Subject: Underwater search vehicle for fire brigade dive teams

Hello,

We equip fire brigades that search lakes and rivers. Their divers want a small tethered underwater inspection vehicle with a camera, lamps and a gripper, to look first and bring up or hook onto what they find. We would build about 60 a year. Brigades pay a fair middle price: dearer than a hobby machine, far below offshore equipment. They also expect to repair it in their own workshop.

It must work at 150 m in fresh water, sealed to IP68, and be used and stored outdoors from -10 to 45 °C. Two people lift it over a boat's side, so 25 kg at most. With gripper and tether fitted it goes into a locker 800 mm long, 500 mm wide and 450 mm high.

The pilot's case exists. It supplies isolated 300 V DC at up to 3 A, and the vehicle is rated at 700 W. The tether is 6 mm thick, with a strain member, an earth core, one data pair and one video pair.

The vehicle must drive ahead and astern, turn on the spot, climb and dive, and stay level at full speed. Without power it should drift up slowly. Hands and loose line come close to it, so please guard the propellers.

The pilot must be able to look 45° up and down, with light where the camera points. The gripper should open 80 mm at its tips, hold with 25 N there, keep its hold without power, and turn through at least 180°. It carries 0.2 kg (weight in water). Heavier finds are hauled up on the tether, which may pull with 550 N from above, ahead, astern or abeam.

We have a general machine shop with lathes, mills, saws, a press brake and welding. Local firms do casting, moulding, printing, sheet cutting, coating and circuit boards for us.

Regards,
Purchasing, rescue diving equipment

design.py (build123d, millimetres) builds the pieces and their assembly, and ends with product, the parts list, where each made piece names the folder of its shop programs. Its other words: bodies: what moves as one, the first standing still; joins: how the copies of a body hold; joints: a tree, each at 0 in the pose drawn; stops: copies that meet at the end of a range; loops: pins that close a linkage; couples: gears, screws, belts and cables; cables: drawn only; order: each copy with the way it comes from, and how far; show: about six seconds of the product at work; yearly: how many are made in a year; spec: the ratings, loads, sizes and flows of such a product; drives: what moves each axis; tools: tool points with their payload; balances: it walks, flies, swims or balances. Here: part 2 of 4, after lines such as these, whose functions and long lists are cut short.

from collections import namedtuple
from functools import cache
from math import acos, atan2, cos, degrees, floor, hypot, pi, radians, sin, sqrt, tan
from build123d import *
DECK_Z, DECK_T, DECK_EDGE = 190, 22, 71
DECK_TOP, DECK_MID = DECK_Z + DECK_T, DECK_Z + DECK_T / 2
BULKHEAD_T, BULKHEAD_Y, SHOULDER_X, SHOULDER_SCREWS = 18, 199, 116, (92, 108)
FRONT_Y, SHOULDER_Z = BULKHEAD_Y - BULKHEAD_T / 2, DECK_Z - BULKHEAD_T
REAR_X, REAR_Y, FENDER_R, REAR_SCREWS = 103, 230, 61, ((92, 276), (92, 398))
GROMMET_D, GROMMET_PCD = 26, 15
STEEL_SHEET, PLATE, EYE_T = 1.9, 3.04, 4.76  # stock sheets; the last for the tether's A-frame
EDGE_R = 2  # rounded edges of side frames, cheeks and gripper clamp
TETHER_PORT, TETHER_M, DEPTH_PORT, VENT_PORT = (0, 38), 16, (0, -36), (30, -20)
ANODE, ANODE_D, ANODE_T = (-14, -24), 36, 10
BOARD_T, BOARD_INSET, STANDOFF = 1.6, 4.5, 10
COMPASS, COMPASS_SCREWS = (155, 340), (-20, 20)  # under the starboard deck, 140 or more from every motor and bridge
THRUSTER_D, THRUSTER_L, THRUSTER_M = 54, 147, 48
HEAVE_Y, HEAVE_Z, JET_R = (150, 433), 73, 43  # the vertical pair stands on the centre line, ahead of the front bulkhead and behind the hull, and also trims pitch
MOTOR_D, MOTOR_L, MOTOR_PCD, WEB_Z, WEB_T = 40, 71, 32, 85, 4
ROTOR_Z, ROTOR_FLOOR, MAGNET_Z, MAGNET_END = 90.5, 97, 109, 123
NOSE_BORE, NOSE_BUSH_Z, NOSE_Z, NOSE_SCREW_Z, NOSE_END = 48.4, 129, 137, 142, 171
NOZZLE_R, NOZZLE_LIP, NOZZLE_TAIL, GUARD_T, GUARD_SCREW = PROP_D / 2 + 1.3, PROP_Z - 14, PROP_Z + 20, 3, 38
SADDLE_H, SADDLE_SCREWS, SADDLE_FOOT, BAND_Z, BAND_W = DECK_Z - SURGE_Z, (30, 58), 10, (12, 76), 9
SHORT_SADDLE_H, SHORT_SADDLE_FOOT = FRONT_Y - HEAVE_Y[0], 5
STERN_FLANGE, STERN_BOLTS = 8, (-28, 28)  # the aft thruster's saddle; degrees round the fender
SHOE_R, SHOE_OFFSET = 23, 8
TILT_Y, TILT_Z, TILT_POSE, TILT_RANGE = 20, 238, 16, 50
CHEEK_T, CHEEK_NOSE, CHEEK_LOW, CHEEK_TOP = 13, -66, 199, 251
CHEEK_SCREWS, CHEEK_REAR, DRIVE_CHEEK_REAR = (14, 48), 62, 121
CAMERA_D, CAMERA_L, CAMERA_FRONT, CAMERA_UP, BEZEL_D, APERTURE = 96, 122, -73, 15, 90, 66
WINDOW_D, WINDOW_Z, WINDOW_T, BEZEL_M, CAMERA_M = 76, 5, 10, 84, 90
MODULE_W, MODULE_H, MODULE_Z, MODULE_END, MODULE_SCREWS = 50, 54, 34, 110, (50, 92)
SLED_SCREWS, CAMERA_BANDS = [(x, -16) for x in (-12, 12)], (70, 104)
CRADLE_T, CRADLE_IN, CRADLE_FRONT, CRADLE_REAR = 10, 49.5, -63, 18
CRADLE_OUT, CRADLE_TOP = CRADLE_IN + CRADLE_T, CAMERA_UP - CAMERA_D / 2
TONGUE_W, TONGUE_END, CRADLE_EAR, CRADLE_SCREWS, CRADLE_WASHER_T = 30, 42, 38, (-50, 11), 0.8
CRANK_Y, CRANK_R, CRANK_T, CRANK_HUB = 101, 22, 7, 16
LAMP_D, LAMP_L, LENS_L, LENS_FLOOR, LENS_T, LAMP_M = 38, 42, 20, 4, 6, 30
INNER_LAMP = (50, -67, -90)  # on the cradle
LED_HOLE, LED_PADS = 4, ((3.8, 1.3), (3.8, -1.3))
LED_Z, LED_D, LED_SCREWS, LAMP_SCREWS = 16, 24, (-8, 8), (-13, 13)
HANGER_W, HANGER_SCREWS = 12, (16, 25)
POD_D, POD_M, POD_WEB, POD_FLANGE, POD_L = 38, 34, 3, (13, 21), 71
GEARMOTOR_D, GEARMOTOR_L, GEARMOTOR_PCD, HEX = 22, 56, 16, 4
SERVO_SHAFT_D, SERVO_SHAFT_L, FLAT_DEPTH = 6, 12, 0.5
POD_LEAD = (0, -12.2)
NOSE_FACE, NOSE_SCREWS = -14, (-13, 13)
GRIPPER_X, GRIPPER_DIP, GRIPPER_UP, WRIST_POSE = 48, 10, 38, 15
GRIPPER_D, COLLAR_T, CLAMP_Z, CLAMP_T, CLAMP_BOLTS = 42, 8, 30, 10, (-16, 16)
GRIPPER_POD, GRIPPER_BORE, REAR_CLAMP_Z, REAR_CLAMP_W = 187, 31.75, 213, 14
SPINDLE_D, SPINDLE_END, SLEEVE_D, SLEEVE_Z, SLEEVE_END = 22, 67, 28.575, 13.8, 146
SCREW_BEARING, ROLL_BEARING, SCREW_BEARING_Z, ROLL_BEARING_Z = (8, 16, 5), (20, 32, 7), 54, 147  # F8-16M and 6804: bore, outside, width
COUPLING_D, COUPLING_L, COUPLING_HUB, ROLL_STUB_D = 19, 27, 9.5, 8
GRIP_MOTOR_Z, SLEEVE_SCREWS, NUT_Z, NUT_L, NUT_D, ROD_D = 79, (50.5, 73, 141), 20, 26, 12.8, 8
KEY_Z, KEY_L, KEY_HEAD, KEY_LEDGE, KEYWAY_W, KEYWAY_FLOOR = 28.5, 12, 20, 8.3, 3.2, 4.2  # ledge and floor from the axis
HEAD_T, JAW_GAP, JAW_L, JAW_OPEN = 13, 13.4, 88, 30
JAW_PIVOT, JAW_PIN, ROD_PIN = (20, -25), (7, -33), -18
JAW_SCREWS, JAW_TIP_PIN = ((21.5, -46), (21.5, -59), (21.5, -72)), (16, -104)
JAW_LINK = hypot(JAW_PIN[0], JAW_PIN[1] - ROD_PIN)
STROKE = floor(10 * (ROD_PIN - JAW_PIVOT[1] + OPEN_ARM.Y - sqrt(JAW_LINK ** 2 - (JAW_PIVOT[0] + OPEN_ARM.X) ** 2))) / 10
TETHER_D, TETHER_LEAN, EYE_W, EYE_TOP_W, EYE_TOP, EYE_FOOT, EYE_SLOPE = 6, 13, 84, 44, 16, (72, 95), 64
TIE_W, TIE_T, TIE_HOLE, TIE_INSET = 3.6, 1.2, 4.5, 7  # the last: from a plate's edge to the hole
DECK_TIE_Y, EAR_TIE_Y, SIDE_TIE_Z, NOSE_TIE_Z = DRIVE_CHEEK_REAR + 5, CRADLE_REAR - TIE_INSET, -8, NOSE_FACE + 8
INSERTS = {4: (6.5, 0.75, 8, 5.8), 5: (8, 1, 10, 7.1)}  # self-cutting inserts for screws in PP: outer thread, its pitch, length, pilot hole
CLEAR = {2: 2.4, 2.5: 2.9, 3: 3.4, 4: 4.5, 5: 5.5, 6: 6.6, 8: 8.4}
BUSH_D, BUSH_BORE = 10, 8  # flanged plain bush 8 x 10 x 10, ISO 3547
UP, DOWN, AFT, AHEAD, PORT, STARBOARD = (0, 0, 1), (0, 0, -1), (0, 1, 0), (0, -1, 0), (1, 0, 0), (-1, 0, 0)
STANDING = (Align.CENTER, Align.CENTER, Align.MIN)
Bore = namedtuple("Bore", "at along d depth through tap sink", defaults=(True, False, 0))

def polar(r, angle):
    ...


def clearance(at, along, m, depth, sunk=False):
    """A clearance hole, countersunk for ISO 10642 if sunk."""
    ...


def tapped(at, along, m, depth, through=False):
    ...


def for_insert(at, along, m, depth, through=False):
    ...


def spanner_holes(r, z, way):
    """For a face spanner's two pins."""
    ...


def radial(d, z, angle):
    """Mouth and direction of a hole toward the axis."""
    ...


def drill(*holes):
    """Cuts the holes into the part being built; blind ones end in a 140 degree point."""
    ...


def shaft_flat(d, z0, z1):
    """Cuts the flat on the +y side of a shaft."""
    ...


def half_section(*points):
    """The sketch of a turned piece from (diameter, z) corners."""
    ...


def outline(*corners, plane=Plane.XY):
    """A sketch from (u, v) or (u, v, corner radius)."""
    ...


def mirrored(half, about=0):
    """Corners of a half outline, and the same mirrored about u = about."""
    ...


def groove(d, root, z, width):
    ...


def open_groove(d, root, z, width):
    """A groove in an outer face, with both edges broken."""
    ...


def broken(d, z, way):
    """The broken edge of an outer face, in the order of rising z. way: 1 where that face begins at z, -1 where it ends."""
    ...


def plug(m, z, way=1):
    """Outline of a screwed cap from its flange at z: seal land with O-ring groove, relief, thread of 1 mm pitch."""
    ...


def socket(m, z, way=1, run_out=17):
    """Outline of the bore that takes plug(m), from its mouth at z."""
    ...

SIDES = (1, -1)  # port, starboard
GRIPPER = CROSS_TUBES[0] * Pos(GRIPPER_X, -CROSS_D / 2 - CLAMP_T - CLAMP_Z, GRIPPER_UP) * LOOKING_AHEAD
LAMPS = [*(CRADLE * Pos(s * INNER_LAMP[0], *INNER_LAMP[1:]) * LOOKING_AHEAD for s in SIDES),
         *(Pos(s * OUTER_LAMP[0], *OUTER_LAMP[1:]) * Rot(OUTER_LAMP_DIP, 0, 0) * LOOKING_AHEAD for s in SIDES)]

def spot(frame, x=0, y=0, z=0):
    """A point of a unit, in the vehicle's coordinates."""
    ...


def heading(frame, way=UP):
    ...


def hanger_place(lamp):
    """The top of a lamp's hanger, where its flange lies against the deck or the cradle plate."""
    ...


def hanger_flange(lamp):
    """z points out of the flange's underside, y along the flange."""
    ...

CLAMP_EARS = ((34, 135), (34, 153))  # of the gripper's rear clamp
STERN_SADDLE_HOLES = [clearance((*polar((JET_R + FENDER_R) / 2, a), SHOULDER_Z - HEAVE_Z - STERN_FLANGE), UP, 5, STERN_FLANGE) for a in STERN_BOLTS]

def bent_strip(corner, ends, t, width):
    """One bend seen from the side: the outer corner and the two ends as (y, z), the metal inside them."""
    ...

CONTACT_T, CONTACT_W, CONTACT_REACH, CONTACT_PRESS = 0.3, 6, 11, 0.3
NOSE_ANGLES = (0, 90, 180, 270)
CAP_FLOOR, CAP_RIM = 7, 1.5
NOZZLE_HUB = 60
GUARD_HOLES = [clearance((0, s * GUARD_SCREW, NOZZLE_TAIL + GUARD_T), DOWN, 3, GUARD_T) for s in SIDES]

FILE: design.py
def make_nozzle():
    """Struts, ribs and two rings under its lip are the intake's grille, with gaps under 6 mm."""
    r, lip, tail = NOZZLE_R, NOZZLE_LIP, NOZZLE_TAIL
    with BuildPart() as nozzle:
        revolve(outline((r, tail, 0.8), (r, lip + 7, 12), (r + 3.2, lip, 1.2), (r + 6, lip, 1.5), (r + 2.2, tail, 0.8), plane=Plane.XZ), Axis.Z)
        revolve(half_section((THRUSTER_D + 1.4, NOSE_SCREW_Z - 8), (NOZZLE_HUB - 1.5, NOSE_SCREW_Z - 8), (NOZZLE_HUB, NOSE_SCREW_Z - 5), (NOZZLE_HUB, THRUSTER_L + 1),
                             (THRUSTER_D + 0.4, THRUSTER_L + 1), (THRUSTER_D + 0.4, NOSE_SCREW_Z - 7)), Axis.Z)
        for a in NOSE_ANGLES:
            strut = outline((28.5, NOSE_SCREW_Z - 5), (r + 4.6, lip - 1), (r + 4.6, lip + 8), (r + 1.2, lip + 8), (r + 0.6, lip - 1), (28.5, THRUSTER_L + 0.5), plane=Plane.XZ.rotated((0, 0, a + 45)))
            extrude(strut, 2, both=True)
            rib = outline((29.5, THRUSTER_L), (r + 4.6, lip - 1), (r + 4.6, lip + 8), (r + 1.2, lip + 8), (r + 0.6, lip - 1), (28.5, THRUSTER_L + 0.5), plane=Plane.XZ.rotated((0, 0, a)))
            extrude(rib, 0.8, both=True)
        for bore, outside, z in ((62, 67, lip - 14), (66, 70, lip - 7)):
            revolve(half_section((bore, z), (outside, z), (outside, z + 2), (bore, z + 2)), Axis.Z)
        with Locations(*((*h.at[:2], tail - 12) for h in GUARD_HOLES)):
            Cylinder(4, 12, align=STANDING)
        drill(*(clearance(*radial(NOZZLE_HUB, NOSE_SCREW_Z, a), 3, 4) for a in NOSE_ANGLES), *(Bore((*h.at[:2], tail), DOWN, 2.3, 12) for h in GUARD_HOLES))
    return nozzle.part


def make_propeller_guard():
    """It keeps tether and fingers out of the nozzle, with gaps under 6 mm."""
    with BuildPart() as guard:
        with BuildSketch(Plane.XY.offset(NOZZLE_TAIL)):
            for inner, wall in ((NOZZLE_R, 2.2), (26.4, 1.2), (19.5, 1.2), (12.6, 1.2)):
                Circle(inner + wall)
                Circle(inner, mode=Mode.SUBTRACT)
            Circle(7)
            with PolarLocations(NOZZLE_R / 2 + 3.5, 8):
                Rectangle(NOZZLE_R - 6, 1.2)
            with Locations(*(h.at[:2] for h in GUARD_HOLES)):
                Circle(4)
        extrude(amount=GUARD_T)
        drill(*GUARD_HOLES)
    return guard.part


def shoe():
    """Adds what lies under a thruster's two band clamps, on its +x side."""
    with BuildSketch(Plane.XY.offset(BAND_Z[0] - 6), mode=Mode.PRIVATE) as section:
        with Locations((SHOE_OFFSET, 0)):
            Circle(SHOE_R)
        Rectangle(100, 35, mode=Mode.INTERSECT)
    extrude(section.sketch, BAND_Z[1] - BAND_Z[0] + 12)


def thruster_saddle(height, foot, counterbore):
    """A shoe on a pylon toward +x."""
    a, b = SADDLE_SCREWS[0] - 9, SADDLE_SCREWS[1] + 9
    with BuildPart() as saddle:
        shoe()
        with BuildSketch(Plane.YZ.offset(20)):
            with Locations((0, (a + b) / 2)):
                SlotOverall(b - a, counterbore + 5.5, rotation=90)
        extrude(amount=height - 20)
        with BuildSketch(Plane.YZ.offset(height)):
            with Locations((0, (a + b) / 2)):
                RectangleRounded(30, b - a + 4, 6)
        extrude(amount=-6)
        Cylinder(THRUSTER_D / 2, THRUSTER_L, align=STANDING, mode=Mode.SUBTRACT)
        drill(*(clearance((0, 0, z), PORT, 5, height) for z in SADDLE_SCREWS), *(Bore((0, 0, z), PORT, counterbore, height - foot) for z in SADDLE_SCREWS))
    return saddle.part


def make_thruster_saddle():
    return thruster_saddle(SADDLE_H, SADDLE_FOOT, 9.5)


def make_short_saddle():
    """Bolted through the front bulkhead."""
    return thruster_saddle(SHORT_SADDLE_H, SHORT_SADDLE_FOOT, 14)


def make_stern_saddle():
    """A shoe on a fin that hangs from the fender."""
    top, (low, high) = SHOULDER_Z - HEAVE_Z, (BAND_Z[0] + BAND_W, BAND_Z[1] - BAND_W)
    with BuildPart() as saddle:
        shoe()
        extrude(outline((20, low), (40, low, 8), (FENDER_R - 2, high, 30), (FENDER_R - 2, top), (JET_R - 3, top), (JET_R - 3, high, 4), (20, high), plane=Plane.XZ), 7, both=True)
        with BuildSketch(Plane.XY.offset(top)):
            with BuildLine(mode=Mode.PRIVATE):
                middle = CenterArc((0, 0), (JET_R + FENDER_R) / 2, STERN_BOLTS[0], STERN_BOLTS[1] - STERN_BOLTS[0])
            SlotArc(middle, FENDER_R - JET_R - 1)
        extrude(amount=-STERN_FLANGE)
        Cylinder(THRUSTER_D / 2, THRUSTER_L, align=STANDING, mode=Mode.SUBTRACT)
        drill(*STERN_SADDLE_HOLES)
    return saddle.part


# ---- Camera
WINDOW_SEAT, BEZEL_L = WINDOW_Z + WINDOW_T, 24


def make_camera_housing():
    with BuildPart() as housing:
        revolve(half_section((WINDOW_D + 1, WINDOW_Z + 0.3), (BEZEL_M - 2, WINDOW_Z + 0.3), (BEZEL_M, WINDOW_Z + 1.3), *groove(BEZEL_M, BEZEL_M - 2.2, 17, 3)[:3], (BEZEL_M - 2.2, BEZEL_L + 0.5),
                             (CAMERA_D - 2, BEZEL_L + 0.5), (CAMERA_D, BEZEL_L + 1.5), *open_groove(CAMERA_D, CAMERA_D - 1.2, 36, 2), *broken(CAMERA_D, CAMERA_L, -1),
                             *socket(CAMERA_M, CAMERA_L, -1, CAMERA_L - 30), (74, 28), (74, WINDOW_SEAT + 6), (APERTURE - 2, WINDOW_SEAT + 6),
                             (APERTURE - 2, WINDOW_SEAT), (WINDOW_D, WINDOW_SEAT), (WINDOW_D, WINDOW_Z + 1.8)), Axis.Z)
    return housing.part


def make_camera_bezel():
    with BuildPart() as bezel:
        revolve(half_section((78, 0), (BEZEL_D - 3, 0), (BEZEL_D, 1.5), (BEZEL_D, 11), (BEZEL_D + 3, 12.5), (BEZEL_D + 3, BEZEL_L - 0.5), (BEZEL_D + 2, BEZEL_L), (BEZEL_M + 1.5, BEZEL_L), (BEZEL_M + 0.5, BEZEL_L - 0.5),
                             (BEZEL_M + 0.5, 18), (BEZEL_M, 18), (BEZEL_M, WINDOW_Z + 4), (BEZEL_M + 0.5, WINDOW_Z + 4), (BEZEL_M + 0.5, WINDOW_Z), (APERTURE, WINDOW_Z), (APERTURE, 3.5), (70, 1.5), (78, 1.5)), Axis.Z)
    return bezel.part


WINDOW_GROOVE = WINDOW_Z + 4


def make_camera_window():
    d = WINDOW_D - 0.2
    with BuildPart() as window:
        revolve(half_section((0, WINDOW_Z), (d - 0.8, WINDOW_Z), (d, WINDOW_Z + 0.4), *groove(d, WINDOW_D - 3.1, WINDOW_GROOVE, 2.5), (d, WINDOW_SEAT - 0.6), (d - 1.2, WINDOW_SEAT), (0, WINDOW_SEAT)), Axis.Z)
    return window.part


CAMERA_CAP_T = 8.5
CAMERA_CAP_HOLES = spanner_holes(32, CAMERA_L + CAMERA_CAP_T, DOWN)
SLED_TAPS = [tapped((x, y, CAMERA_L), UP, 3, 5.5) for x, y in SLED_SCREWS]


def make_camera_cap():
    end = CAMERA_L + CAMERA_CAP_T
    with BuildPart() as cap:
        revolve(half_section((10, end), (CAMERA_D - 6, end), (CAMERA_D, end - 3), *reversed(broken(CAMERA_D, CAMERA_L, 1)), *plug(CAMERA_M, CAMERA_L, -1), (81, CAMERA_L - 13), (81, CAMERA_L), (10, CAMERA_L)), Axis.Z)
        drill(*SLED_TAPS, *CAMERA_CAP_HOLES)
    return cap.part


SLED_W, SLED_FLOOR = 40, -MODULE_H / 2 - STEEL_SHEET
SLED_BEND = (SLED_FLOOR, CAMERA_L), ((SLED_FLOOR, MODULE_Z + 6), (-9, CAMERA_L))


def make_camera_sled():
    with BuildPart() as sled:
        extrude(bent_strip(*SLED_BEND, STEEL_SHEET, SLED_W), SLED_W, dir=PORT)
        drill(*(clearance((0, SLED_FLOOR, z), AFT, 3, STEEL_SHEET) for z in MODULE_SCREWS), *(clearance((x, y, CAMERA_L), DOWN, 3, STEEL_SHEET) for x, y in SLED_SCREWS))
    return sled.part


# ---- Cradle and tilt drive
HANGER_Y = INNER_LAMP[1] + LAMP_L
CRADLE_HOLES = [*(clearance((s * (CRADLE_IN + CRADLE_T / 2), y, CRADLE_T), DOWN, 4, CRADLE_T) for s in SIDES for y in CRADLE_SCREWS),
                *(for_insert((s * INNER_LAMP[0], HANGER_Y + y, CRADLE_T), DOWN, 4, CRADLE_T, True) for s in SIDES for y in HANGER_SCREWS),
                *(Bore((s * (CRADLE_EAR + TIE_INSET), EAR_TIE_Y, CRADLE_T), DOWN, TIE_HOLE, CRADLE_T) for s in SIDES)]


def make_cradle_plate():
    """The camera's band clamps go round the tongue."""
    root = CAMERA_FRONT + CAMERA_BANDS[0] - 10
    half = [(CRADLE_OUT, CRADLE_FRONT, 3), (CRADLE_OUT, CRADLE_REAR, 3), (CRADLE_EAR, CRADLE_REAR, 3), (CRADLE_EAR, root, 4), (TONGUE_W / 2, root, 4), (TONGUE_W / 2, TONGUE_END, 4)]
    with BuildPart() as plate:
        extrude(outline(*mirrored(half)), CRADLE_T, dir=UP)
        drill(*CRADLE_HOLES)
    return plate.part


LINK_BUSH_D, LINK_BUSH_L = 6, 3.8
CRADLE_SIDE_HOLES = [Bore((0, 0, CRADLE_T), DOWN, BUSH_D, CRADLE_T), Bore((0, -CRANK_R, CRADLE_T), DOWN, LINK_BUSH_D - 0.1, CRADLE_T),
                     Bore((CRADLE_REAR - TIE_INSET, SIDE_TIE_Z, CRADLE_T), DOWN, TIE_HOLE, CRADLE_T)]
CRADLE_EDGE_HOLES = [for_insert((y, CRADLE_TOP, CRADLE_T / 2), AFT, 4, 11) for y in CRADLE_SCREWS]


def make_cradle_side():
    with BuildPart() as side:
        extrude(outline((CRADLE_FRONT + 3, CRADLE_TOP), (CRADLE_REAR, CRADLE_TOP), (CRADLE_REAR, 13, 10), (-16, 13, 10), (CRADLE_FRONT + 3, -8, 5)), CRADLE_T, dir=UP)
        drill(*CRADLE_SIDE_HOLES, *CRADLE_EDGE_HOLES)
    return side.part


PIVOT_SPIGOT = (10, 7)  # diameter, length
CHEEK_EDGE_HOLES = [for_insert((y, DECK_TOP, CHEEK_T / 2), AFT, 5, 13) for y in CHEEK_SCREWS]


def cheek_holes(face):
    """face: the height of the side toward the camera."""
    return [clearance((TILT_Y, TILT_Z, face), DOWN if face else UP, 5, CHEEK_T)]


def cheek(rear, face):
    nose = [(0, DECK_TOP), (0, CHEEK_LOW, 2), (CHEEK_NOSE + 5, CHEEK_LOW, 4), (CHEEK_NOSE, (CHEEK_LOW + CHEEK_TOP) / 2, 60), (CHEEK_NOSE + 5, CHEEK_TOP, 4)]
    with BuildPart() as part:
        with BuildSketch():
            add(outline(*nose, *rear))
            with Locations((2.3, DECK_TOP - 2.3)):  # relief for the deck's corner
                Circle(3.5, mode=Mode.SUBTRACT)
        extrude(amount=CHEEK_T)
        fillet(part.edges().group_by(Axis.Z)[0 if face else -1], EDGE_R)
        drill(*cheek_holes(face), *CHEEK_EDGE_HOLES, Bore((TILT_Y, TILT_Z, face), DOWN if face else UP, *PIVOT_SPIGOT))
    return part.part


def make_port_cheek():
    return cheek([(CHEEK_REAR - 16, CHEEK_TOP, 8), (CHEEK_REAR, TILT_Z - 6, 8), (CHEEK_REAR, DECK_TOP)], 0)


NOSE_BOSS, NOSE_SCREW_SUNK = 16, 1
DRIVE_CHEEK_HOLES = [Bore((CRANK_Y + y, TILT_Z, CHEEK_T), DOWN, CLEAR[3], CHEEK_T, sink=2.24 * 3 + 2 * NOSE_SCREW_SUNK) for y in NOSE_SCREWS]


def make_starboard_cheek():
    """It runs on aft to carry the tilt drive"""
    with BuildPart() as part:
        add(cheek([(66, CHEEK_TOP, 20), (84, CHEEK_TOP + 6, 20), (DRIVE_CHEEK_REAR, CHEEK_TOP + 6, 10), (DRIVE_CHEEK_REAR, DECK_TOP)], CHEEK_T))
        drill(*DRIVE_CHEEK_HOLES, Bore((CRANK_Y, TILT_Z, CHEEK_T), DOWN, NOSE_BOSS + 0.1, CHEEK_T))
    return part.part


PIVOT_HOLE = tapped((0, 0, PIVOT_SPIGOT[1] - 0.5), DOWN, 5, 12)


def make_tilt_pivot():
    """z = 0 on the cheek's inner face"""
    collar, end, top = CRADLE_OUT + 1.3 - DECK_EDGE, CRADLE_IN + 0.7 - DECK_EDGE, PIVOT_SPIGOT[1] - 0.5
    with BuildPart() as pivot:
        revolve(half_section((0, end), (6.9, end), (7.9, end + 0.5), (7.9, collar), (15, collar), (15, 0), (9.9, 0), (9.9, top - 0.5), (8.9, top), (0, top)), Axis.Z)
        drill(PIVOT_HOLE)
    return pivot.part


def gearmotor_holes(z, way, depth, sunk=False):
    return [clearance((*polar(GEARMOTOR_PCD / 2, a), z), way, 2, depth, sunk) for a in (90, 210, 330)]


BULKHEAD_WEB_HOLES = [*gearmotor_holes(0, UP, POD_WEB, True), Bore((*POD_LEAD, 0), UP, 3, POD_WEB)]
HOOK_HOLES = [Bore(*radial(POD_D, sum(POD_FLANGE) / 2, a), 4, 2.5, False) for a in (45, 225)]  # for a hook spanner, DIN 1810 B
MOTOR_CAN_HOLES = spanner_holes(13, POD_L, DOWN)


def make_motor_bulkhead():
    """Its threads bear the motor's reaction; into metal they are made up to 8 N m with thread lock"""
    a, b = POD_FLANGE
    with BuildPart() as part:
        revolve(half_section((10.05, 0), *reversed(plug(POD_M, a, -1)), (POD_D, a), (POD_D, b), *plug(POD_M, b), (28, b + 13), (28, POD_WEB), (10.05, POD_WEB)), Axis.Z)
        drill(*BULKHEAD_WEB_HOLES, *HOOK_HOLES)
    return part.part


def make_motor_can():
    mouth, floor = POD_FLANGE[1], POD_L - CAP_FLOOR
    with BuildPart() as can:
        revolve(half_section(*reversed(socket(POD_M, mouth, run_out=floor - mouth)), (POD_D, mouth), (POD_D, POD_L - 1.5), (POD_D - 3, POD_L), (10, POD_L), (10, floor)), Axis.Z)
        drill(*MOTOR_CAN_HOLES)
    return can.part


NOSE_TAPS = [tapped((x, 0, NOSE_FACE), UP, 3, 5) for x in NOSE_SCREWS]
NOSE_TIP, NOSE_LEDGE, NOSE_FLOOR = NOSE_FACE - CHEEK_T + 0.7, NOSE_FACE + 2.5, -3
SEAL_BORE, CRANK_BUSH_SEAT, TILT_HUB_D = 8.1, 5.2, 16


def make_tilt_nose():
    """The shaft's seals lie between the gearmotor's bearing and a bush, whose flange takes the sea's push"""
    mouth, room = POD_FLANGE[0], TILT_HUB_D + 2
    with BuildPart() as nose:
        revolve(half_section((BUSH_D + 0.6, NOSE_TIP), (NOSE_BOSS - 1, NOSE_TIP), (NOSE_BOSS, NOSE_TIP + 0.5), (NOSE_BOSS, NOSE_FACE), (POD_D - 1, NOSE_FACE), (POD_D, NOSE_FACE + 0.5), (POD_D, mouth),
                             *socket(POD_M, mouth, -1, mouth - NOSE_FLOOR), (room + 0.6, NOSE_FLOOR), (room, NOSE_FLOOR - 0.3), (room, NOSE_LEDGE), (8.8, NOSE_LEDGE),
                             (SEAL_BORE, NOSE_LEDGE - 1), (SEAL_BORE, NOSE_TIP + CRANK_BUSH_SEAT), (BUSH_D, NOSE_TIP + CRANK_BUSH_SEAT), (BUSH_D, NOSE_TIP + 0.3)), Axis.Z)
        drill(*NOSE_TAPS)
    return nose.part


SHAFT_GROOVES, TILT_SHAFT_END, SHAFT_FLAT = (NOSE_FACE - 5.8, NOSE_FACE - 2.2), NOSE_FACE - CHEEK_T - 0.5 - CRANK_T, 3.2
TILT_HUB_BORE = Bore((0, 0, -0.5), DOWN, SERVO_SHAFT_D, 9.5, False)
TILT_HUB_TAPS = [tapped(*radial(TILT_HUB_D, -5, a), 4, 6, True) for a in (90, 180)]  # onto the flat, and square to it


def make_tilt_shaft():
    """Two set screws lock its hub on the gearmotor's shaft without play"""
    d, neck, end = 7.94, NOSE_LEDGE + 0.6, TILT_HUB_BORE.at[2]
    with BuildPart() as shaft:
        revolve(half_section((0, TILT_SHAFT_END), (d - 1, TILT_SHAFT_END), (d, TILT_SHAFT_END + 0.5), *(c for z in SHAFT_GROOVES for c in groove(d, 5.7, z, 2)), (d, neck), (TILT_HUB_D - 1, neck),
                             (TILT_HUB_D, neck + 0.5), (TILT_HUB_D, end), (SERVO_SHAFT_D + 0.6, end), (SERVO_SHAFT_D, end - 0.3), (0, end - 0.3)), Axis.Z)
        drill(TILT_HUB_BORE, *TILT_HUB_TAPS)
        with Locations((0, SHAFT_FLAT + 2, TILT_SHAFT_END)):
            Box(10, 4, CRANK_T - 0.5, align=STANDING, mode=Mode.SUBTRACT)
    return shaft.part


CRANK_HOLES = [Bore((0, 0, CRANK_T), DOWN, 8, CRANK_T), tapped((0, -CRANK_R, CRANK_T), DOWN, 4, CRANK_T, True)]
CRANK_SET_HOLE = tapped((0, CRANK_HUB / 2 + 2, CRANK_T / 2), AHEAD, 4, 8, True)


def make_tilt_crank():
    r = CRANK_HUB / 2
    with BuildPart() as crank:
        extrude(outline(*mirrored([(4.5, -CRANK_R - 5, 3.5), (r, 0, 20), (r, r + 2, 4)])), CRANK_T, dir=UP)
        drill(*CRANK_HOLES, CRANK_SET_HOLE)
    return crank.part


def link_holes(length, d0, d1):
    return [Bore((x, 0, PLATE), DOWN, d, PLATE) for x, d in ((0, d0), (length, d1))]


TILT_LINK_HOLES = link_holes(CRANK_Y - TILT_Y, LINK_BUSH_D + 0.03, LINK_BUSH_D + 0.03)


def make_tilt_link():
    with BuildPart() as link:
        with BuildSketch():
            with Locations(((CRANK_Y - TILT_Y) / 2, 0)):
                SlotCenterToCenter(CRANK_Y - TILT_Y, 11)
        extrude(amount=PLATE)
        drill(*TILT_LINK_HOLES)
    return link.part


def link_bush(foot):
    with BuildPart() as bush:
        revolve(half_section((4.1, foot), (LINK_BUSH_D - 0.6, foot), (LINK_BUSH_D, foot + 0.3), (LINK_BUSH_D, LINK_BUSH_L), (4.1, LINK_BUSH_L)), Axis.Z)
    return bush.part


def make_link_bush():
    """Its screw clamps it on the crank, and the tilt link turns on it"""
    return link_bush(0)


def make_link_sleeve():
    """The link's other pin runs right through the cradle's side, so that its bolt pulls on metal"""
    return link_bush(-CRADLE_T)


# ---- Lamp
LED_TAPS = [tapped((x, 0, LED_Z), UP, 2, 5.5) for x in LED_SCREWS]
LAMP_TAPS = [tapped((x, 0, LAMP_L), DOWN, 3, 7.5) for x in LAMP_SCREWS]
LAMP_PORT = tapped((0, 0, LAMP_L), DOWN, 10, 9)


def make_lamp_body():
    """The flared mouth is the reflector."""
    rings = [c for z in (LAMP_L - 13, LAMP_L - 7) for c in open_groove(LAMP_D, LAMP_D - 1.6, z, 2)]
    with BuildPart() as body:
        revolve(half_section((26.5, LENS_L - 13), *reversed(plug(LAMP_M, LENS_L, -1)), *broken(LAMP_D, LENS_L, 1), *rings, (LAMP_D, LAMP_L - 1), (LAMP_D - 2, LAMP_L), (5, LAMP_L), (5, LED_Z), (LED_D + 1, LED_Z), (LED_D + 1, LED_Z - 3)), Axis.Z)
        drill(*LED_TAPS, *LAMP_TAPS, LAMP_PORT)
    return body.part


def make_lamp_lens():
    front = LENS_FLOOR - LENS_T
    with BuildPart() as lens:
        revolve(half_section((0, front), (LAMP_D - 3, front), (LAMP_D, front + 1.5), (LAMP_D, LENS_L), *socket(LAMP_M, LENS_L, -1, LENS_L - LENS_FLOOR), (0, LENS_FLOOR)), Axis.Z)
    return lens.part


def make_led_board():
    with BuildPart() as board:
        with BuildSketch():
            Circle(LED_D / 2)
            Circle(LED_HOLE / 2, mode=Mode.SUBTRACT)
            with Locations(*((x, 0) for x in LED_SCREWS)):
                Circle(1.1, mode=Mode.SUBTRACT)
        extrude(amount=BOARD_T)
    return board.part


HANGER_EYE, HANGER_FLANGE = 18, HANGER_SCREWS[-1] + 6


def hanger_bend(lamp):
    drop, dip = hanger_place(lamp)
    return (drop, LAMP_L), ((12, LAMP_L), (drop - HANGER_FLANGE * sin(radians(dip)), LAMP_L + HANGER_FLANGE * cos(radians(dip))))


def lamp_hanger(lamp):
    holes = [LAMPS[lamp].inverse() * hanger_flange(lamp) * Pos(0, y) for y in HANGER_SCREWS]
    with BuildPart() as hanger:
        extrude(bent_strip(*hanger_bend(lamp), PLATE, HANGER_W), HANGER_W, dir=PORT)
        with BuildSketch(Plane.XY.offset(LAMP_L)):
            Circle(HANGER_EYE)
        extrude(amount=PLATE)
        drill(Bore((0, 0, LAMP_L), UP, 18, PLATE), *(clearance((x, 0, LAMP_L), UP, 3, PLATE) for x in LAMP_SCREWS),
              *(clearance(tuple(h.position), heading(h), 4, PLATE) for h in holes))
    return hanger.part


def make_inner_lamp_hanger():
    return lamp_hanger(0)


def make_outer_lamp_hanger():
    return lamp_hanger(2)


# ---- Gripper
GRIPPER_END, ROLL_BEARING_END = GRIPPER_POD + POD_FLANGE[0], ROLL_BEARING_Z + ROLL_BEARING[2]
ROLL_SEAT = ROLL_BEARING_Z - 2


def make_gripper_tube():
    seat = [(ROLL_BEARING[1] + 0.03, GRIPPER_END - 18), (ROLL_BEARING[1] + 0.03, ROLL_SEAT + 0.6), (GRIPPER_BORE, ROLL_SEAT)]
    with BuildPart() as tube:
        revolve(half_section((GRIPPER_BORE, 17), *reversed(socket(POD_M, 0)), (GRIPPER_D, 0), (GRIPPER_D, CLAMP_Z), (POD_D, CLAMP_Z), (POD_D, GRIPPER_END), *socket(POD_M, GRIPPER_END, -1), *seat), Axis.Z)
    return tube.part


def make_thrust_ring():
    """At 150 m the sea pushes the wrist in with 570 N. The roll bearing takes that, and this ring hands it to the motor bulkhead"""
    d = ROLL_BEARING[1] - 0.15
    with BuildPart() as ring:
        revolve(half_section((28.5, ROLL_BEARING_END), (d - 0.6, ROLL_BEARING_END), (d, ROLL_BEARING_END + 0.3), (d, GRIPPER_POD - 0.3), (d - 0.6, GRIPPER_POD), (28.5, GRIPPER_POD)), Axis.Z)
    return ring.part


COLLAR_D = GRIPPER_D + 1
LOCK_TAP, COLLAR_HOOK_HOLE = tapped(*radial(COLLAR_D, -COLLAR_T / 2, 270), 3, 7), Bore(*radial(COLLAR_D, -COLLAR_T / 2, 0), 4, 4, False)


def make_gripper_collar():
    bore = SPINDLE_D + 0.12
    with BuildPart() as collar:
        revolve(half_section((bore + 1, -COLLAR_T), (GRIPPER_D - 0.6, -COLLAR_T), (COLLAR_D, 0.8 - COLLAR_T), (COLLAR_D, 0), *plug(POD_M, 0), (bore, 13), (bore, 1.2 - COLLAR_T)), Axis.Z)
        drill(LOCK_TAP, COLLAR_HOOK_HOLE)
    return collar.part


LOCK_W = 14
LOCK_BEND = (-COLLAR_D / 2, CLAMP_Z), ((-COLLAR_D / 2, -COLLAR_T - 0.5), (-GRIPPER_UP, CLAMP_Z))


def make_collar_lock():
    """It ties the collar to the front clamp's bolts. With the motor can clamped too, neither of the tube's threads can undo or feels the wrist's torque"""
    with BuildPart() as lock:
        extrude(bent_strip(*LOCK_BEND, STEEL_SHEET, LOCK_W), LOCK_W, dir=PORT)
        with BuildSketch(Plane.XY.offset(CLAMP_Z)):
            with Locations((0, -GRIPPER_UP)):
                SlotCenterToCenter(CLAMP_BOLTS[1] - CLAMP_BOLTS[0], 12)
        extrude(amount=-STEEL_SHEET)
        drill(clearance(LOCK_TAP.at, AHEAD, 3, STEEL_SHEET), *(clearance((x, -GRIPPER_UP, CLAMP_Z), DOWN, 5, STEEL_SHEET) for x in CLAMP_BOLTS))
    return lock.part


FRONT_CLAMP_HOLES = [clearance((x, -GRIPPER_UP, CLAMP_T), DOWN, 5, CLAMP_T) for x in CLAMP_BOLTS]


def make_front_clamp():
    r, low = POD_D / 2 + 6, -GRIPPER_UP - 10
    lean = 7
    touch = polar(r, lean)
    foot = touch[0] + (touch[1] - low) * tan(radians(lean))
    with BuildPart() as clamp:
        with BuildSketch():
            with BuildLine():
                Polyline(touch, (foot, low), (-foot, low), (-touch[0], touch[1]))
                ThreePointArc((-touch[0], touch[1]), (0, r), touch)
            make_face()
            fillet(vertices().group_by(Axis.Y)[0], 4)
            Circle(POD_D / 2 + 0.15, mode=Mode.SUBTRACT)
        extrude(amount=CLAMP_T)
        fillet(clamp.faces().sort_by(Axis.Z)[0].outer_wire().edges(), EDGE_R)
        drill(*FRONT_CLAMP_HOLES)
    return clamp.part


REAR_CLAMP_FLANGE, PINCH_Y, PINCH_W = 6, -POD_D / 2 - 8, 16


def make_rear_clamp():
    """A slit collar on a flange that is screwed to the front bulkhead"""
    collar, face = Plane(GRIPPER * Pos(0, 0, REAR_CLAMP_Z)), Plane.XZ.offset(-FRONT_Y)
    root = spot(GRIPPER, 0, POD_D / 2 + 5, REAR_CLAMP_Z)[::2]
    with BuildPart() as clamp:
        with BuildSketch(face):
            (x, low), (_, high) = CLAMP_EARS
            add(outline((root[0] - 12, root[1] - 6), (root[0] + 12, root[1] - 6), (root[0] + 12, root[1] + 9, 3), (x + 10, low + 2, 6), (x + 6, high + 6, 5), (x - 6, high + 6, 5), (x - 6, low - 8, 6)))
        extrude(amount=REAR_CLAMP_FLANGE)
        with BuildSketch(face):
            with Locations(root):
                RectangleRounded(22, 16, 3)
        extrude(amount=20)
        with BuildSketch(collar):
            Circle(POD_D / 2 + 4.5)
            with Locations((0, PINCH_Y + 2)):
                RectangleRounded(PINCH_W, 15, 2)
        extrude(amount=REAR_CLAMP_W)
        with BuildSketch(collar):
            Circle(POD_D / 2 + 0.1)
            with Locations((0, PINCH_Y)):
                Rectangle(2, 30)
        extrude(amount=30, both=True, mode=Mode.SUBTRACT)
        pinch = GRIPPER * Pos(PINCH_W / 2, PINCH_Y, REAR_CLAMP_Z + REAR_CLAMP_W / 2)
        drill(*(clearance((x, FRONT_Y, z), AHEAD, 4, REAR_CLAMP_FLANGE) for x, z in CLAMP_EARS), clearance(tuple(pinch.position), heading(pinch, STARBOARD), 4, PINCH_W))
    return clamp.part


SLEEVE_ANGLES = (30, 150, 270)
HEAD_Z, HEAD_D, FORK_W, FORK_Z, SPINDLE_GROOVES = -COLLAR_T - 3, 54, 26, -12, (-4, 3)

HEAD_END, FLANGE_Z, NUT_STOP, NUT_BORE, BEARING_BORE = JAW_PIVOT[1] - 6, -COLLAR_T - 0.6, NUT_Z - STROKE, NUT_D + 0.2, SCREW_BEARING[1] + 0.1
WRIST_OUTLINE = [(8, HEAD_END), *broken(HEAD_D, HEAD_END, 1), *broken(HEAD_D, HEAD_Z, -1), (39, HEAD_Z), *broken(39, FLANGE_Z, -1), (SPINDLE_D, FLANGE_Z),
                 *(c for z in SPINDLE_GROOVES for c in groove(SPINDLE_D, SPINDLE_D - 2.2, z, 2)),
                 (SPINDLE_D, SPINDLE_END - 1), (SPINDLE_D - 0.8, SPINDLE_END), (BEARING_BORE + 0.6, SPINDLE_END), (BEARING_BORE, SPINDLE_END - 0.3), (BEARING_BORE, SCREW_BEARING_Z),
                 (NUT_BORE, SCREW_BEARING_Z), (NUT_BORE, NUT_STOP), (8, NUT_STOP)]
KEY_SEAT = ((KEY_HEAD, KEY_LEDGE), (KEY_L, NUT_BORE / 2 - 1))  # straight length and floor of its two steps
PIVOT_HOLES = [Bore((s * JAW_PIVOT[0], HEAD_T / 2, JAW_PIVOT[1]), AHEAD, 6.1, HEAD_T) for s in SIDES]
ROD_BORE = Bore((0, 0, FORK_Z), UP, ROD_D, 5, sink=ROD_D + 1.4)
WRIST_TAPS = [tapped(*radial(SPINDLE_D, SLEEVE_SCREWS[0], a), 3, 5.5, True) for a in SLEEVE_ANGLES]


def make_wrist():
    """The spindle that rolls in the collar, and the fork that carries the jaws."""
    with BuildPart() as wrist:
        revolve(half_section(*WRIST_OUTLINE), Axis.Z)
        with Locations(*((0, s * (HEAD_T + HEAD_D) / 2, HEAD_END) for s in SIDES)):
            Box(2 * HEAD_D, HEAD_D, HEAD_Z - HEAD_END, align=STANDING, mode=Mode.SUBTRACT)
        with Locations((0, 0, HEAD_END)):
            Box(FORK_W, HEAD_D, FORK_Z - HEAD_END, align=STANDING, mode=Mode.SUBTRACT)
        for length, level in KEY_SEAT:
            with BuildSketch(Plane.XZ.offset(level)):
                with Locations((0, KEY_Z)):
                    SlotCenterToCenter(length, KEYWAY_W, rotation=90)
            extrude(amount=SPINDLE_D / 2, mode=Mode.SUBTRACT)
        drill(*PIVOT_HOLES, *WRIST_TAPS, ROD_BORE)
    return wrist.part


SLEEVE_HOLES = [clearance(*radial(SLEEVE_D, z, a), 3, 4.5, True) for z in SLEEVE_SCREWS for a in SLEEVE_ANGLES]
SLEEVE_BORE = 22.175


def make_roll_sleeve():
    """It holds the grip motor and passes the roll to the wrist"""
    with BuildPart() as sleeve:
        with BuildSketch(Plane.XY.offset(SLEEVE_Z)):
            Circle(SLEEVE_D / 2)
            Circle(SLEEVE_BORE / 2, mode=Mode.SUBTRACT)
        extrude(amount=SLEEVE_END - SLEEVE_Z)
        drill(*SLEEVE_HOLES)
    return sleeve.part


MOUNT_SEAT, MOUNT_BORE, MOUNT_PILOT_Z = GRIP_MOTOR_Z - 3, 9, GRIP_MOTOR_Z - 2
MOUNT_HOLES = gearmotor_holes(SPINDLE_END, UP, GRIP_MOTOR_Z - SPINDLE_END)
MOUNT_COUNTERBORES = [Bore(h.at, UP, 4.4, MOUNT_SEAT - SPINDLE_END) for h in MOUNT_HOLES]  # DIN 974-1, for M2
MOUNT_TAPS = [tapped(*radial(SPINDLE_D, SLEEVE_SCREWS[1], a), 3, 7, True) for a in SLEEVE_ANGLES]


def make_grip_motor_mount():
    """Its front face shuts the lead screw's bearings in"""
    with BuildPart() as mount:
        revolve(half_section((MOUNT_BORE, SPINDLE_END), (SPINDLE_D - 0.6, SPINDLE_END), (SPINDLE_D, SPINDLE_END + 0.3), (SPINDLE_D, GRIP_MOTOR_Z - 0.3), (SPINDLE_D - 0.6, GRIP_MOTOR_Z),
                             (10.65, GRIP_MOTOR_Z), (10.05, GRIP_MOTOR_Z - 0.3), (10.05, MOUNT_PILOT_Z), (MOUNT_BORE, MOUNT_PILOT_Z)), Axis.Z)
        drill(*MOUNT_HOLES, *MOUNT_TAPS, *MOUNT_COUNTERBORES)
    return mount.part


ROLL_LEAD, ROLL_PLUG_Z, COUPLING_Z = (0, 7), SLEEVE_END - 10, GRIPPER_POD - 0.7 - COUPLING_L
ROLL_STUB_END = COUPLING_Z + COUPLING_HUB
ROLL_PLUG_HOLES = [Bore((*ROLL_LEAD, ROLL_PLUG_Z), UP, 3, ROLL_BEARING_END - ROLL_PLUG_Z), *(tapped(*radial(SPINDLE_D, SLEEVE_SCREWS[2], a), 3, 6) for a in SLEEVE_ANGLES)]


def make_roll_plug():
    """A clamped jaw coupling joins its stub to the wrist's gearmotor without play, and plugs together inside the tube"""
    a, end, seat, stub = ROLL_PLUG_Z, ROLL_STUB_END, ROLL_BEARING[0], ROLL_STUB_D
    with BuildPart() as part:
        revolve(half_section((0, a), (SPINDLE_D - 1, a), (SPINDLE_D, a + 0.5), (SPINDLE_D, ROLL_BEARING_Z), (seat, ROLL_BEARING_Z), (seat, ROLL_BEARING_END - 0.5), (seat - 1, ROLL_BEARING_END),
                             (10, ROLL_BEARING_END), (10, COUPLING_Z), (stub, COUPLING_Z), (stub, end - 0.4), (stub - 0.8, end), (0, end)), Axis.Z)
        shaft_flat(stub, COUPLING_Z, end)
        drill(*ROLL_PLUG_HOLES)
    return part.part


SCREW_TIP, SCREW_END, SCREW_TAIL, HEX_FLATS, HEX_DEPTH = NUT_Z + 10, 50, GRIP_MOTOR_Z - 3.5, HEX + 0.1, 6
SCREW_COLLAR = (SCREW_BEARING_Z + SCREW_BEARING[2], SPINDLE_END - SCREW_BEARING[2] - 0.15)  # its faces, with the end play


def hex_socket(z, way):
    """Cuts the broached socket for a gearmotor's shaft, with chip room under it."""
    drill(Bore((0, 0, z), way, HEX_FLATS, HEX_DEPTH + 1, False))
    with BuildSketch(Plane((0, 0, z), x_dir=PORT, z_dir=way), mode=Mode.PRIVATE) as six:
        RegularPolygon(HEX_FLATS / 2, 6, major_radius=False)
    extrude(six.sketch, HEX_DEPTH, mode=Mode.SUBTRACT)


def make_lead_screw():
    """Its collar lies between two thrust bearings, and its socket floats on the gearmotor's hexagon. All is packed with PTFE grease"""
    d, collar, (a, b) = SCREW_BEARING[0] - 0.02, SCREW_BEARING[1] - 2, SCREW_COLLAR
    with BuildPart() as screw:
        revolve(half_section((0, SCREW_TIP), (4.7, SCREW_TIP), (6, SCREW_TIP + 0.65), (6, SCREW_END), (4.7, SCREW_END), (4.7, SCREW_END + 2), (d - 0.6, SCREW_END + 2), (d, SCREW_END + 2.3),
                             (d, a), (collar, a), (collar, b), (d, b), (d, SCREW_TAIL - 0.3), (d - 0.6, SCREW_TAIL), (0, SCREW_TAIL)), Axis.Z)
        hex_socket(SCREW_TAIL, DOWN)
    return screw.part


def make_grip_nut():
    """Its keyway runs right through"""
    with BuildPart() as nut:
        revolve(half_section((6, NUT_Z), (NUT_D - 0.8, NUT_Z), (NUT_D, NUT_Z + 0.4), (NUT_D, NUT_Z + NUT_L - 0.4), (NUT_D - 0.8, NUT_Z + NUT_L), (6, NUT_Z + NUT_L)), Axis.Z)
        with Locations((0, -KEYWAY_FLOOR, NUT_Z)):
            Box(KEYWAY_W, NUT_D, NUT_L, align=(Align.CENTER, Align.MAX, Align.MIN), mode=Mode.SUBTRACT)
    return nut.part


def make_nut_key():
    """A flat key that the grip nut slides along. Its head lies on two ledges in the wrist, under the sleeve; y runs out from the axis"""
    tip, top = KEYWAY_FLOOR + 0.3, SPINDLE_D / 2 - 0.25
    with BuildPart() as key:
        extrude(outline(*mirrored([(KEY_L / 2, tip, 0.8), (KEY_L / 2, KEY_LEDGE, 0.8), (KEY_HEAD / 2, KEY_LEDGE), (KEY_HEAD / 2, top)])), PLATE, dir=UP)
    return key.part


ROD_GROOVES, TONGUE_T, ROD_TIP, ROD_SHOULDER = (0.5, 4.5), 3.6, ROD_PIN - 4.5, FORK_Z - 0.5
ROD_HOLE = Bore((0, TONGUE_T / 2, ROD_PIN), AHEAD, 4, TONGUE_T)


def make_push_rod():
    d = ROD_D - 0.06
    with BuildPart() as rod:
        revolve(half_section((0, ROD_TIP), (d - 1, ROD_TIP), (d, ROD_TIP + 0.5), *(c for z in ROD_GROOVES for c in groove(d, 5.7, z, 2)), (d, NUT_Z - 0.4), (d - 0.8, NUT_Z), (4.7, NUT_Z), (4.7, NUT_Z + 2),
                             (6, NUT_Z + 2), (6, NUT_Z + 7.35), (4.7, NUT_Z + 8), (0, NUT_Z + 8)), Axis.Z)
        with Locations(*((0, s * (TONGUE_T + ROD_D) / 2, ROD_TIP) for s in SIDES)):
            Box(2 * ROD_D, ROD_D, ROD_SHOULDER - ROD_TIP, align=STANDING, mode=Mode.SUBTRACT)
        drill(ROD_HOLE)
    return rod.part


JAW_LINK_HOLES = link_holes(JAW_LINK, 4, 6.1)


def make_jaw_link():
    with BuildPart() as link:
        with BuildSketch():
            with Locations((JAW_LINK / 2, 0)):
                SlotCenterToCenter(JAW_LINK, 9)
        extrude(amount=PLATE)
        drill(*JAW_LINK_HOLES)
    return link.part


LINK_Y = TONGUE_T / 2 + 0.1
ROD_PIN_TOP, ROD_PIN_CLIP = JAW_GAP / 2 + PLATE + 1, -LINK_Y - PLATE - 0.1


def make_rod_pin():
    with BuildPart() as pin:
        revolve(half_section((0, ROD_PIN_CLIP - 2), (3.35, ROD_PIN_CLIP - 2), (3.95, ROD_PIN_CLIP - 1.7), *groove(3.95, 3.2, ROD_PIN_CLIP - 0.7, 0.7), (3.95, -ROD_PIN_CLIP), (6.35, -ROD_PIN_CLIP),
                             (6.35, ROD_PIN_TOP - 0.8), (4.75, ROD_PIN_TOP), (0, ROD_PIN_TOP)), Axis.Z)
    return pin.part


JAW_TIP, JAW_W = JAW_PIVOT[1] - JAW_L, 27
JAW_CRESTS, JAW_TOOTH = (3, 5, 6.5, 7.5, 7.5), 7  # the crests fall back, so that the tip hooks behind a round bar
JAW_HOLES = [*(clearance((x, z, PLATE), DOWN, 3, PLATE) for x, z in (JAW_PIVOT, *JAW_SCREWS)), *(Bore((x, z, PLATE), DOWN, 4, PLATE) for x, z in (JAW_PIN, JAW_TIP_PIN))]


def make_jaw_plate():
    teeth = [c for k, x in enumerate(JAW_CRESTS) for c in ((x, -58 - k * JAW_TOOTH), (min(x + 3.5, 10), -58 - (k + 0.5) * JAW_TOOTH))]
    with BuildPart() as plate:
        extrude(outline((JAW_W, JAW_PIVOT[1] + 7, 5), (13, JAW_PIVOT[1] + 7, 4), (1.5, JAW_PIN[1] + 3, 3), (1.5, JAW_PIN[1] - 5, 3), (7, -46, 3), (7, -54), *teeth, (7, JAW_TIP + 18, 2), (0.1, JAW_TIP + 17), (0.1, JAW_TIP, 1),
                        (17, JAW_TIP + 1, 10), (JAW_W, JAW_TIP + 20, 25)), PLATE, dir=UP)
        with BuildSketch():
            with Locations(*((14, z) for z in (-65, -75, -86))):
                Circle(1.7)
        extrude(amount=PLATE, mode=Mode.SUBTRACT)
        drill(*JAW_HOLES)
    return plate.part


CORE_HOLES = [clearance((x, z, JAW_GAP), DOWN, 3, JAW_GAP) for x, z in JAW_SCREWS]


def make_jaw_core():
    with BuildPart() as core:
        extrude(outline((JAW_W - 0.5, -41, 2), (16, -41, 2), (16, JAW_TIP + 15, 2), (JAW_W - 3.5, JAW_TIP + 15, 2), (JAW_W - 0.5, JAW_TIP + 24, 20)), JAW_GAP, dir=UP)
        drill(*CORE_HOLES)
    return core.part


def make_jaw_pivot():
    h = JAW_GAP / 2
    with BuildPart() as pivot:
        revolve(half_section((3.2, -h), (5.4, -h), (6, 0.3 - h), (6, h - 0.3), (5.4, h), (3.2, h)), Axis.Z)
    return pivot.part


def make_jaw_pin():
    """Shut in between the two plates."""
    half = [(0, JAW_GAP / 2 + PLATE), (3.3, JAW_GAP / 2 + PLATE), (3.9, JAW_GAP / 2 + PLATE - 0.3), (3.9, JAW_GAP / 2 - 0.05), (6, JAW_GAP / 2 - 0.05)]
    with BuildPart() as pin:
        revolve(half_section(*half, *((d, -z) for d, z in reversed(half))), Axis.Z)
    return pin.part


# ---- Bought parts. All screws and nuts are A4 stainless, and the inserts have a locking thread. O-rings go in with silicone grease.
SCREWS = {"Side screw": ("ISO10642", 5, 25), "Skid screw": ("ISO4762", 5, 20), "Deck screw": ("ISO4762", 5, 35), "Cross bolt": ("ISO7380", 5, 45), "Weight bolt": ("ISO4762", 5, 60), "Eye screw": ("ISO4762", 5, 35),
          "Bracket screw": ("ISO7380", 5, 16), "Block screw": ("TAPPING", 4.8, 25), "Float stud": ("ROD", 6, 30), "Block bolt": ("ISO4762", 5, 60), "Post stud": ("ROD", 5, 40), "Clip screw": ("ISO7380", 5, 16),
          "Cap screw": ("ISO4762", 5, 20), "Converter screw": ("ISO4762", 3, 20), "Tray screw": ("ISO7380", 4, 12), "Board screw": ("ISO7380", 3, 6), "Earth screw": ("ISO7380", 3, 6),
          "Bridge screw": ("ISO4762", 4, 16), "Anode screw": ("ISO7380", 4, 12), "Compass screw": ("ISO7380", 4, 12), "Saddle bolt": ("ISO4762", 5, 35), "Guard screw": ("TAPPING", 2.9, 9.5),
          "Motor screw, thread lock": ("ISO10642", 4, 10), "Nozzle screw": ("ISO7380", 3, 16), "Saddle screw": ("ISO4762", 5, 25), "Cradle screw": ("ISO7380", 4, 20), "Link bolt": ("ISO7380", 4, 20),
          "Pivot screw, thread lock": ("ISO7380", 5, 16), "Link screw, thread lock": ("ISO7380", 4, 10), "Nose screw, thread lock": ("ISO10642", 3, 16), "Crank set screw, thread lock": ("ISO4026", 4, 6),
          "Gearmotor screw, thread lock": ("ISO4762", 2, 6), "Servo screw, thread lock": ("ISO10642", 2, 6), "Hub set screw, thread lock": ("ISO4026", 4, 5), "Coupling screw": ("ISO4762", 2.5, 8), "LED screw": ("ISO4762", 2, 6),
          "Lamp screw": ("ISO7380", 3, 8), "Lock screw": ("ISO7380", 3, 8), "Hanger screw": ("ISO7380", 4, 12), "Clamp screw": ("ISO7380", 4, 16), "Pinch screw": ("ISO4762", 4, 25),
          "Sleeve screw, thread lock": ("ISO10642", 3, 8), "Jaw screw": ("ISO7380", 3, 25)}
O_RINGS = {"Float O-ring": (69.5, 2), "Hull O-ring": (116.5, 3), "Thruster cap O-ring": (46.5, 1.5), "Can O-ring": (44.5, 1.5), "Window O-ring": (72.5, 2),
           "Camera O-ring": (88.5, 1.5), "Pod O-ring": (32.5, 1.5), "Shaft O-ring": (5.5, 1.5), "Lamp O-ring": (28.5, 1.5), "Wrist O-ring": (19.5, 1.5)}


@cache
def make_screw(standard, m, length):
    tip = [(0, -length), (0.76 * m, -length), (m, 0.12 * m - length)]
    cap = {2: 3.8, 2.5: 4.5, 3: 5.5, 4: 7, 5: 8.5}.get(m)
    head, key = {"ISO4762": ([(m, 0), (cap, 0), (cap, 0.9 * m), (0.9 * (cap or 0), m), (0, m)], 0.8 * m),
                 "ISO7380": ([(m, 0), (1.9 * m, 0), (1.9 * m, 0.08 * m), (1.72 * m, 0.22 * m), (0.76 * m, 0.55 * m), (0, 0.55 * m)], 0.6 * m),
                 "TAPPING": ([(m, 0), (1.9 * m, 0), (1.9 * m, 0.48 * m), (1.27 * m, 0.83 * m), (0, 0.83 * m)], 0.5 * m),
                 "ISO10642": ([(m, -0.62 * m), (2.24 * m, 0), (0, 0)], 0.6 * m),
                 "ISO4026": ([(m, 0), (0, 0)], 0.5 * m),
                 "ROD": ([(m, 0), (0, 0)], 0)}[standard]
    with BuildPart() as screw:
        revolve(half_section(*tip, *head), Axis.Z)
        if key:
            with BuildSketch(Plane.XY.offset(head[-1][1])):
                RegularPolygon(key / 2, 6, major_radius=False)
            extrude(amount=-0.4 * m, mode=Mode.SUBTRACT)
    return screw.part


@cache
def make_nut(m, lock=True):
    flats, high, top = {3: (5.5, 2.4, 4), 4: (7, 3.2, 5), 5: (8, 4.7, 6.2), 8: (13, 6.8, 9.2)}[m] if lock else (8, 2.7, 2.7)
    with BuildPart() as nut:
        with BuildSketch():
            RegularPolygon(flats / 2, 6, major_radius=False)
        extrude(amount=high)
        Cylinder(0.45 * flats, top, align=STANDING)
        Cylinder(m / 2, top, align=STANDING, mode=Mode.SUBTRACT)
    return nut.part


@cache
def make_ring(bore, outside, high, z=0):
    with BuildPart() as ring:
        revolve(half_section((bore, z), (outside, z), (outside, z + high), (bore, z + high)), Axis.Z)
    return ring.part


@cache
def make_o_ring(bore, cord):
    with BuildPart() as ring:
        Torus((bore + cord) / 2, cord / 2)
    return ring.part


def make_e_clip(root, outside, thick):
    with BuildPart() as clip:
        add(make_ring(root, outside, thick))
        with Locations((outside / 2, 0, 0)):
            Box(outside, 0.8 * root, 3 * thick, mode=Mode.SUBTRACT)
    return clip.part


def make_bush(length):
    with BuildPart() as bush:
        revolve(half_section((BUSH_BORE, 1), (15, 1), (15, 0), (BUSH_D, 0), (BUSH_D, 1 - length), (BUSH_BORE, 1 - length)), Axis.Z)
    return bush.part


def make_insert(m):
    outside, _, length, _ = INSERTS[m]
    return make_ring(m, outside, length, -length)


GLAND_L, GLAND_THREAD, GLAND_SEAL = 12, 7, 6


def make_port_fitting(high, d=12, m=10, flats=14):
    """Vent plug, depth sensor or socket, with its O-ring under the hexagon."""
    with BuildPart() as fitting:
        with BuildSketch():
            RegularPolygon(flats / 2, 6, major_radius=False)
        extrude(amount=5)
        revolve(half_section((0, -GLAND_THREAD), (m, -GLAND_THREAD), (m, 1), (d, 2), (d, high), (0, high)), Axis.Z)
    return fitting.part


def make_penetrator():
    """A compression gland: the lead slides and turns in it until its nut is tightened. Its seal and inner bore are left out"""
    with BuildPart() as fitting:
        add(make_port_fitting(GLAND_L, 10))
        with BuildSketch(Plane.XY.offset(GLAND_SEAL)):
            RegularPolygon(6, 6, major_radius=False)
        extrude(amount=GLAND_L - GLAND_SEAL - 1)
        with Locations((0, 0, GLAND_SEAL)):
            Cylinder(TETHER_D / 2, GLAND_L, align=STANDING, mode=Mode.SUBTRACT)
    return fitting.part


Connector = namedtuple("Connector", "m flats d length end")  # thread, hexagon, the socket's barrel and its top, the plug's top
LEAD_CONNECTOR, TETHER_CONNECTOR = Connector(10, 14, 11, 14, 26), Connector(TETHER_M, 22, 19, 22, 46)


def make_socket(size):
    return make_port_fitting(size.length, size.d, size.m, size.flats)


def make_plug(size):
    """Its locking sleeve screws onto the socket."""
    _, flats, d, length, end = size
    with BuildPart() as plug_body:
        revolve(half_section((d, 5.5), (flats + 1, 5.5), (flats + 1, length + 3), (d, length + 4), (9, end), (TETHER_D + 0.1, end), (TETHER_D + 0.1, end - 6), (0, end - 6), (0, length), (d, length)), Axis.Z)
    return plug_body.part


def make_grommet():
    """Split, so that it goes round leads that have their plugs; its holes are really sized to grip each lead"""
    with BuildPart() as grommet:
        with BuildSketch():
            Circle(GROMMET_D / 2 + 0.2)
            with PolarLocations(GROMMET_PCD / 2, 6):
                Circle(2.9, mode=Mode.SUBTRACT)
        extrude(amount=BULKHEAD_T)
    return grommet.part


ANODE_SEAT = 6.8


def make_anode():
    with BuildPart() as anode:
        revolve(half_section((CLEAR[4], 0), (ANODE_D, 0), (ANODE_D - 5, ANODE_T), (10, ANODE_T), (10, ANODE_SEAT), (CLEAR[4], ANODE_SEAT)), Axis.Z)
    return anode.part


COMPASS_W, COMPASS_H, COMPASS_FOOT = 28, 16, 3


def make_compass():
    with BuildPart() as compass:
        with BuildSketch():
            RectangleRounded(COMPASS_W, COMPASS_SCREWS[1] - COMPASS_SCREWS[0] + 12, 6)
        extrude(amount=COMPASS_FOOT)
        with BuildSketch():
            RectangleRounded(COMPASS_W, COMPASS_W, 4)
        extrude(amount=COMPASS_H)
        drill(*(clearance((0, y, 0), UP, 4, COMPASS_FOOT) for y in COMPASS_SCREWS))
    return compass.part


def make_earth_contact():
    """A leaf with a curled tip, drawn a little into the bare metal that it presses on."""
    with BuildPart() as contact:
        with BuildSketch(Plane.XZ):
            with Locations((CONTACT_REACH - 3, 3)):
                Circle(3)
                Circle(3 - CONTACT_T, mode=Mode.SUBTRACT)
                Rectangle(6, 6, align=(Align.MAX, Align.CENTER), mode=Mode.SUBTRACT)
            with Locations((CONTACT_REACH - 3, 0)):
                Rectangle(CONTACT_REACH + 1, CONTACT_T, align=(Align.MAX, Align.MIN))
        extrude(amount=CONTACT_W / 2, both=True)
        drill(clearance((0, 0, 0), UP, 3, CONTACT_T))
    return contact.part


def make_band_clamp(d, corners):
    with BuildPart() as band:
        for grow, mode in ((0.6, Mode.ADD), (0, Mode.SUBTRACT)):
            circles = [(0, 0, d / 2), *corners]
            with BuildSketch(Plane.XY.offset(-BAND_W / 2)):
                with BuildLine():
                    turns = [degrees(atan2(b[1] - a[1], b[0] - a[0]) - acos((a[2] - b[2]) / hypot(b[0] - a[0], b[1] - a[1]))) for a, b in zip(circles, circles[1:] + circles[:1])]
                    on = lambda c, turn: Vector(c[:2]) + Vector(polar(c[2] + grow, turn))
                    for k, c in enumerate(circles):
                        Line(on(c, turns[k]), on(circles[(k + 1) % len(circles)], turns[k]))
                        ThreePointArc(on(c, turns[k - 1]), on(c, turns[k - 1] + (turns[k] - turns[k - 1]) % 360 / 2), on(c, turns[k]))
                make_face()
            extrude(amount=BAND_W, mode=mode)
        with Locations(Rot(0, 0, 155 if len(corners) > 1 else 75) * Pos(d / 2 + 3.6, 0) * Rot(90, 0, 0)):
            Box(6.6, BAND_W, 10)
            Box(5.4, BAND_W - 1.2, 10, mode=Mode.SUBTRACT)
            Cylinder(2.8, 16)
    return band.part


def make_thruster_motor():
    with BuildPart() as motor:
        revolve(half_section((0, WEB_Z - MOTOR_L), (MOTOR_D, WEB_Z - MOTOR_L), (MOTOR_D, WEB_Z), (20, WEB_Z), (20, WEB_Z + 2), (8.1, WEB_Z + 2), (8.1, WEB_Z - 40), (0, WEB_Z - 40)), Axis.Z)
        drill(*(Bore((0, s * MOTOR_PCD / 2, WEB_Z), DOWN, 4, 8) for s in SIDES))
    return motor.part


def make_thruster_motor_shaft():
    end = ROTOR_FLOOR + 3.5
    with BuildPart() as shaft:
        revolve(half_section((0, WEB_Z - 39.9), (8, WEB_Z - 39.9), (8, ROTOR_Z), (5.98, ROTOR_Z), (5.98, ROTOR_FLOOR - 0.5), (5, ROTOR_FLOOR - 0.5), (5, end), (0, end)), Axis.Z)
        with Locations((2.9, 0, ROTOR_Z)):
            Box(2, 1.98, 5.5, align=STANDING)
    return shaft.part


GEARMOTOR_TAPS = gearmotor_holes(0, UP, 4)


def make_gearmotor(shaft):
    with BuildPart() as motor:
        revolve(half_section((shaft + 0.1, -1.5), (10, -1.5), (10, 0), (GEARMOTOR_D, 0), (GEARMOTOR_D, GEARMOTOR_L), (0, GEARMOTOR_L), (0, 12), (shaft + 0.1, 12)), Axis.Z)
        drill(*(Bore(h.at, UP, 2, h.depth) for h in GEARMOTOR_TAPS))
    return motor.part


def make_gearmotor_shaft():
    with BuildPart() as shaft:
        revolve(half_section((0, -2.5), (5, -2.5), (5, 11.9), (0, 11.9)), Axis.Z)
        with BuildSketch(Plane.XY.offset(-2.5)):
            RegularPolygon(HEX / 2, 6, major_radius=False)
        extrude(amount=-6.5)
    return shaft.part


def make_servo_shaft():
    d, tip = SERVO_SHAFT_D - 0.01, -SERVO_SHAFT_L
    with BuildPart() as shaft:
        revolve(half_section((0, tip), (d - 0.6, tip), (d, tip + 0.3), (d, 11.9), (0, 11.9)), Axis.Z)
        shaft_flat(SERVO_SHAFT_D, tip, -2.5)
    return shaft.part


JAW_ANGLE, JAW_ROOT, CLAMP_SCREW = 50, 10, (6.2, 2.2, COUPLING_HUB / 2)  # of the coupling: a jaw's width, the diameter inside the jaws, the seat of a hub's screw
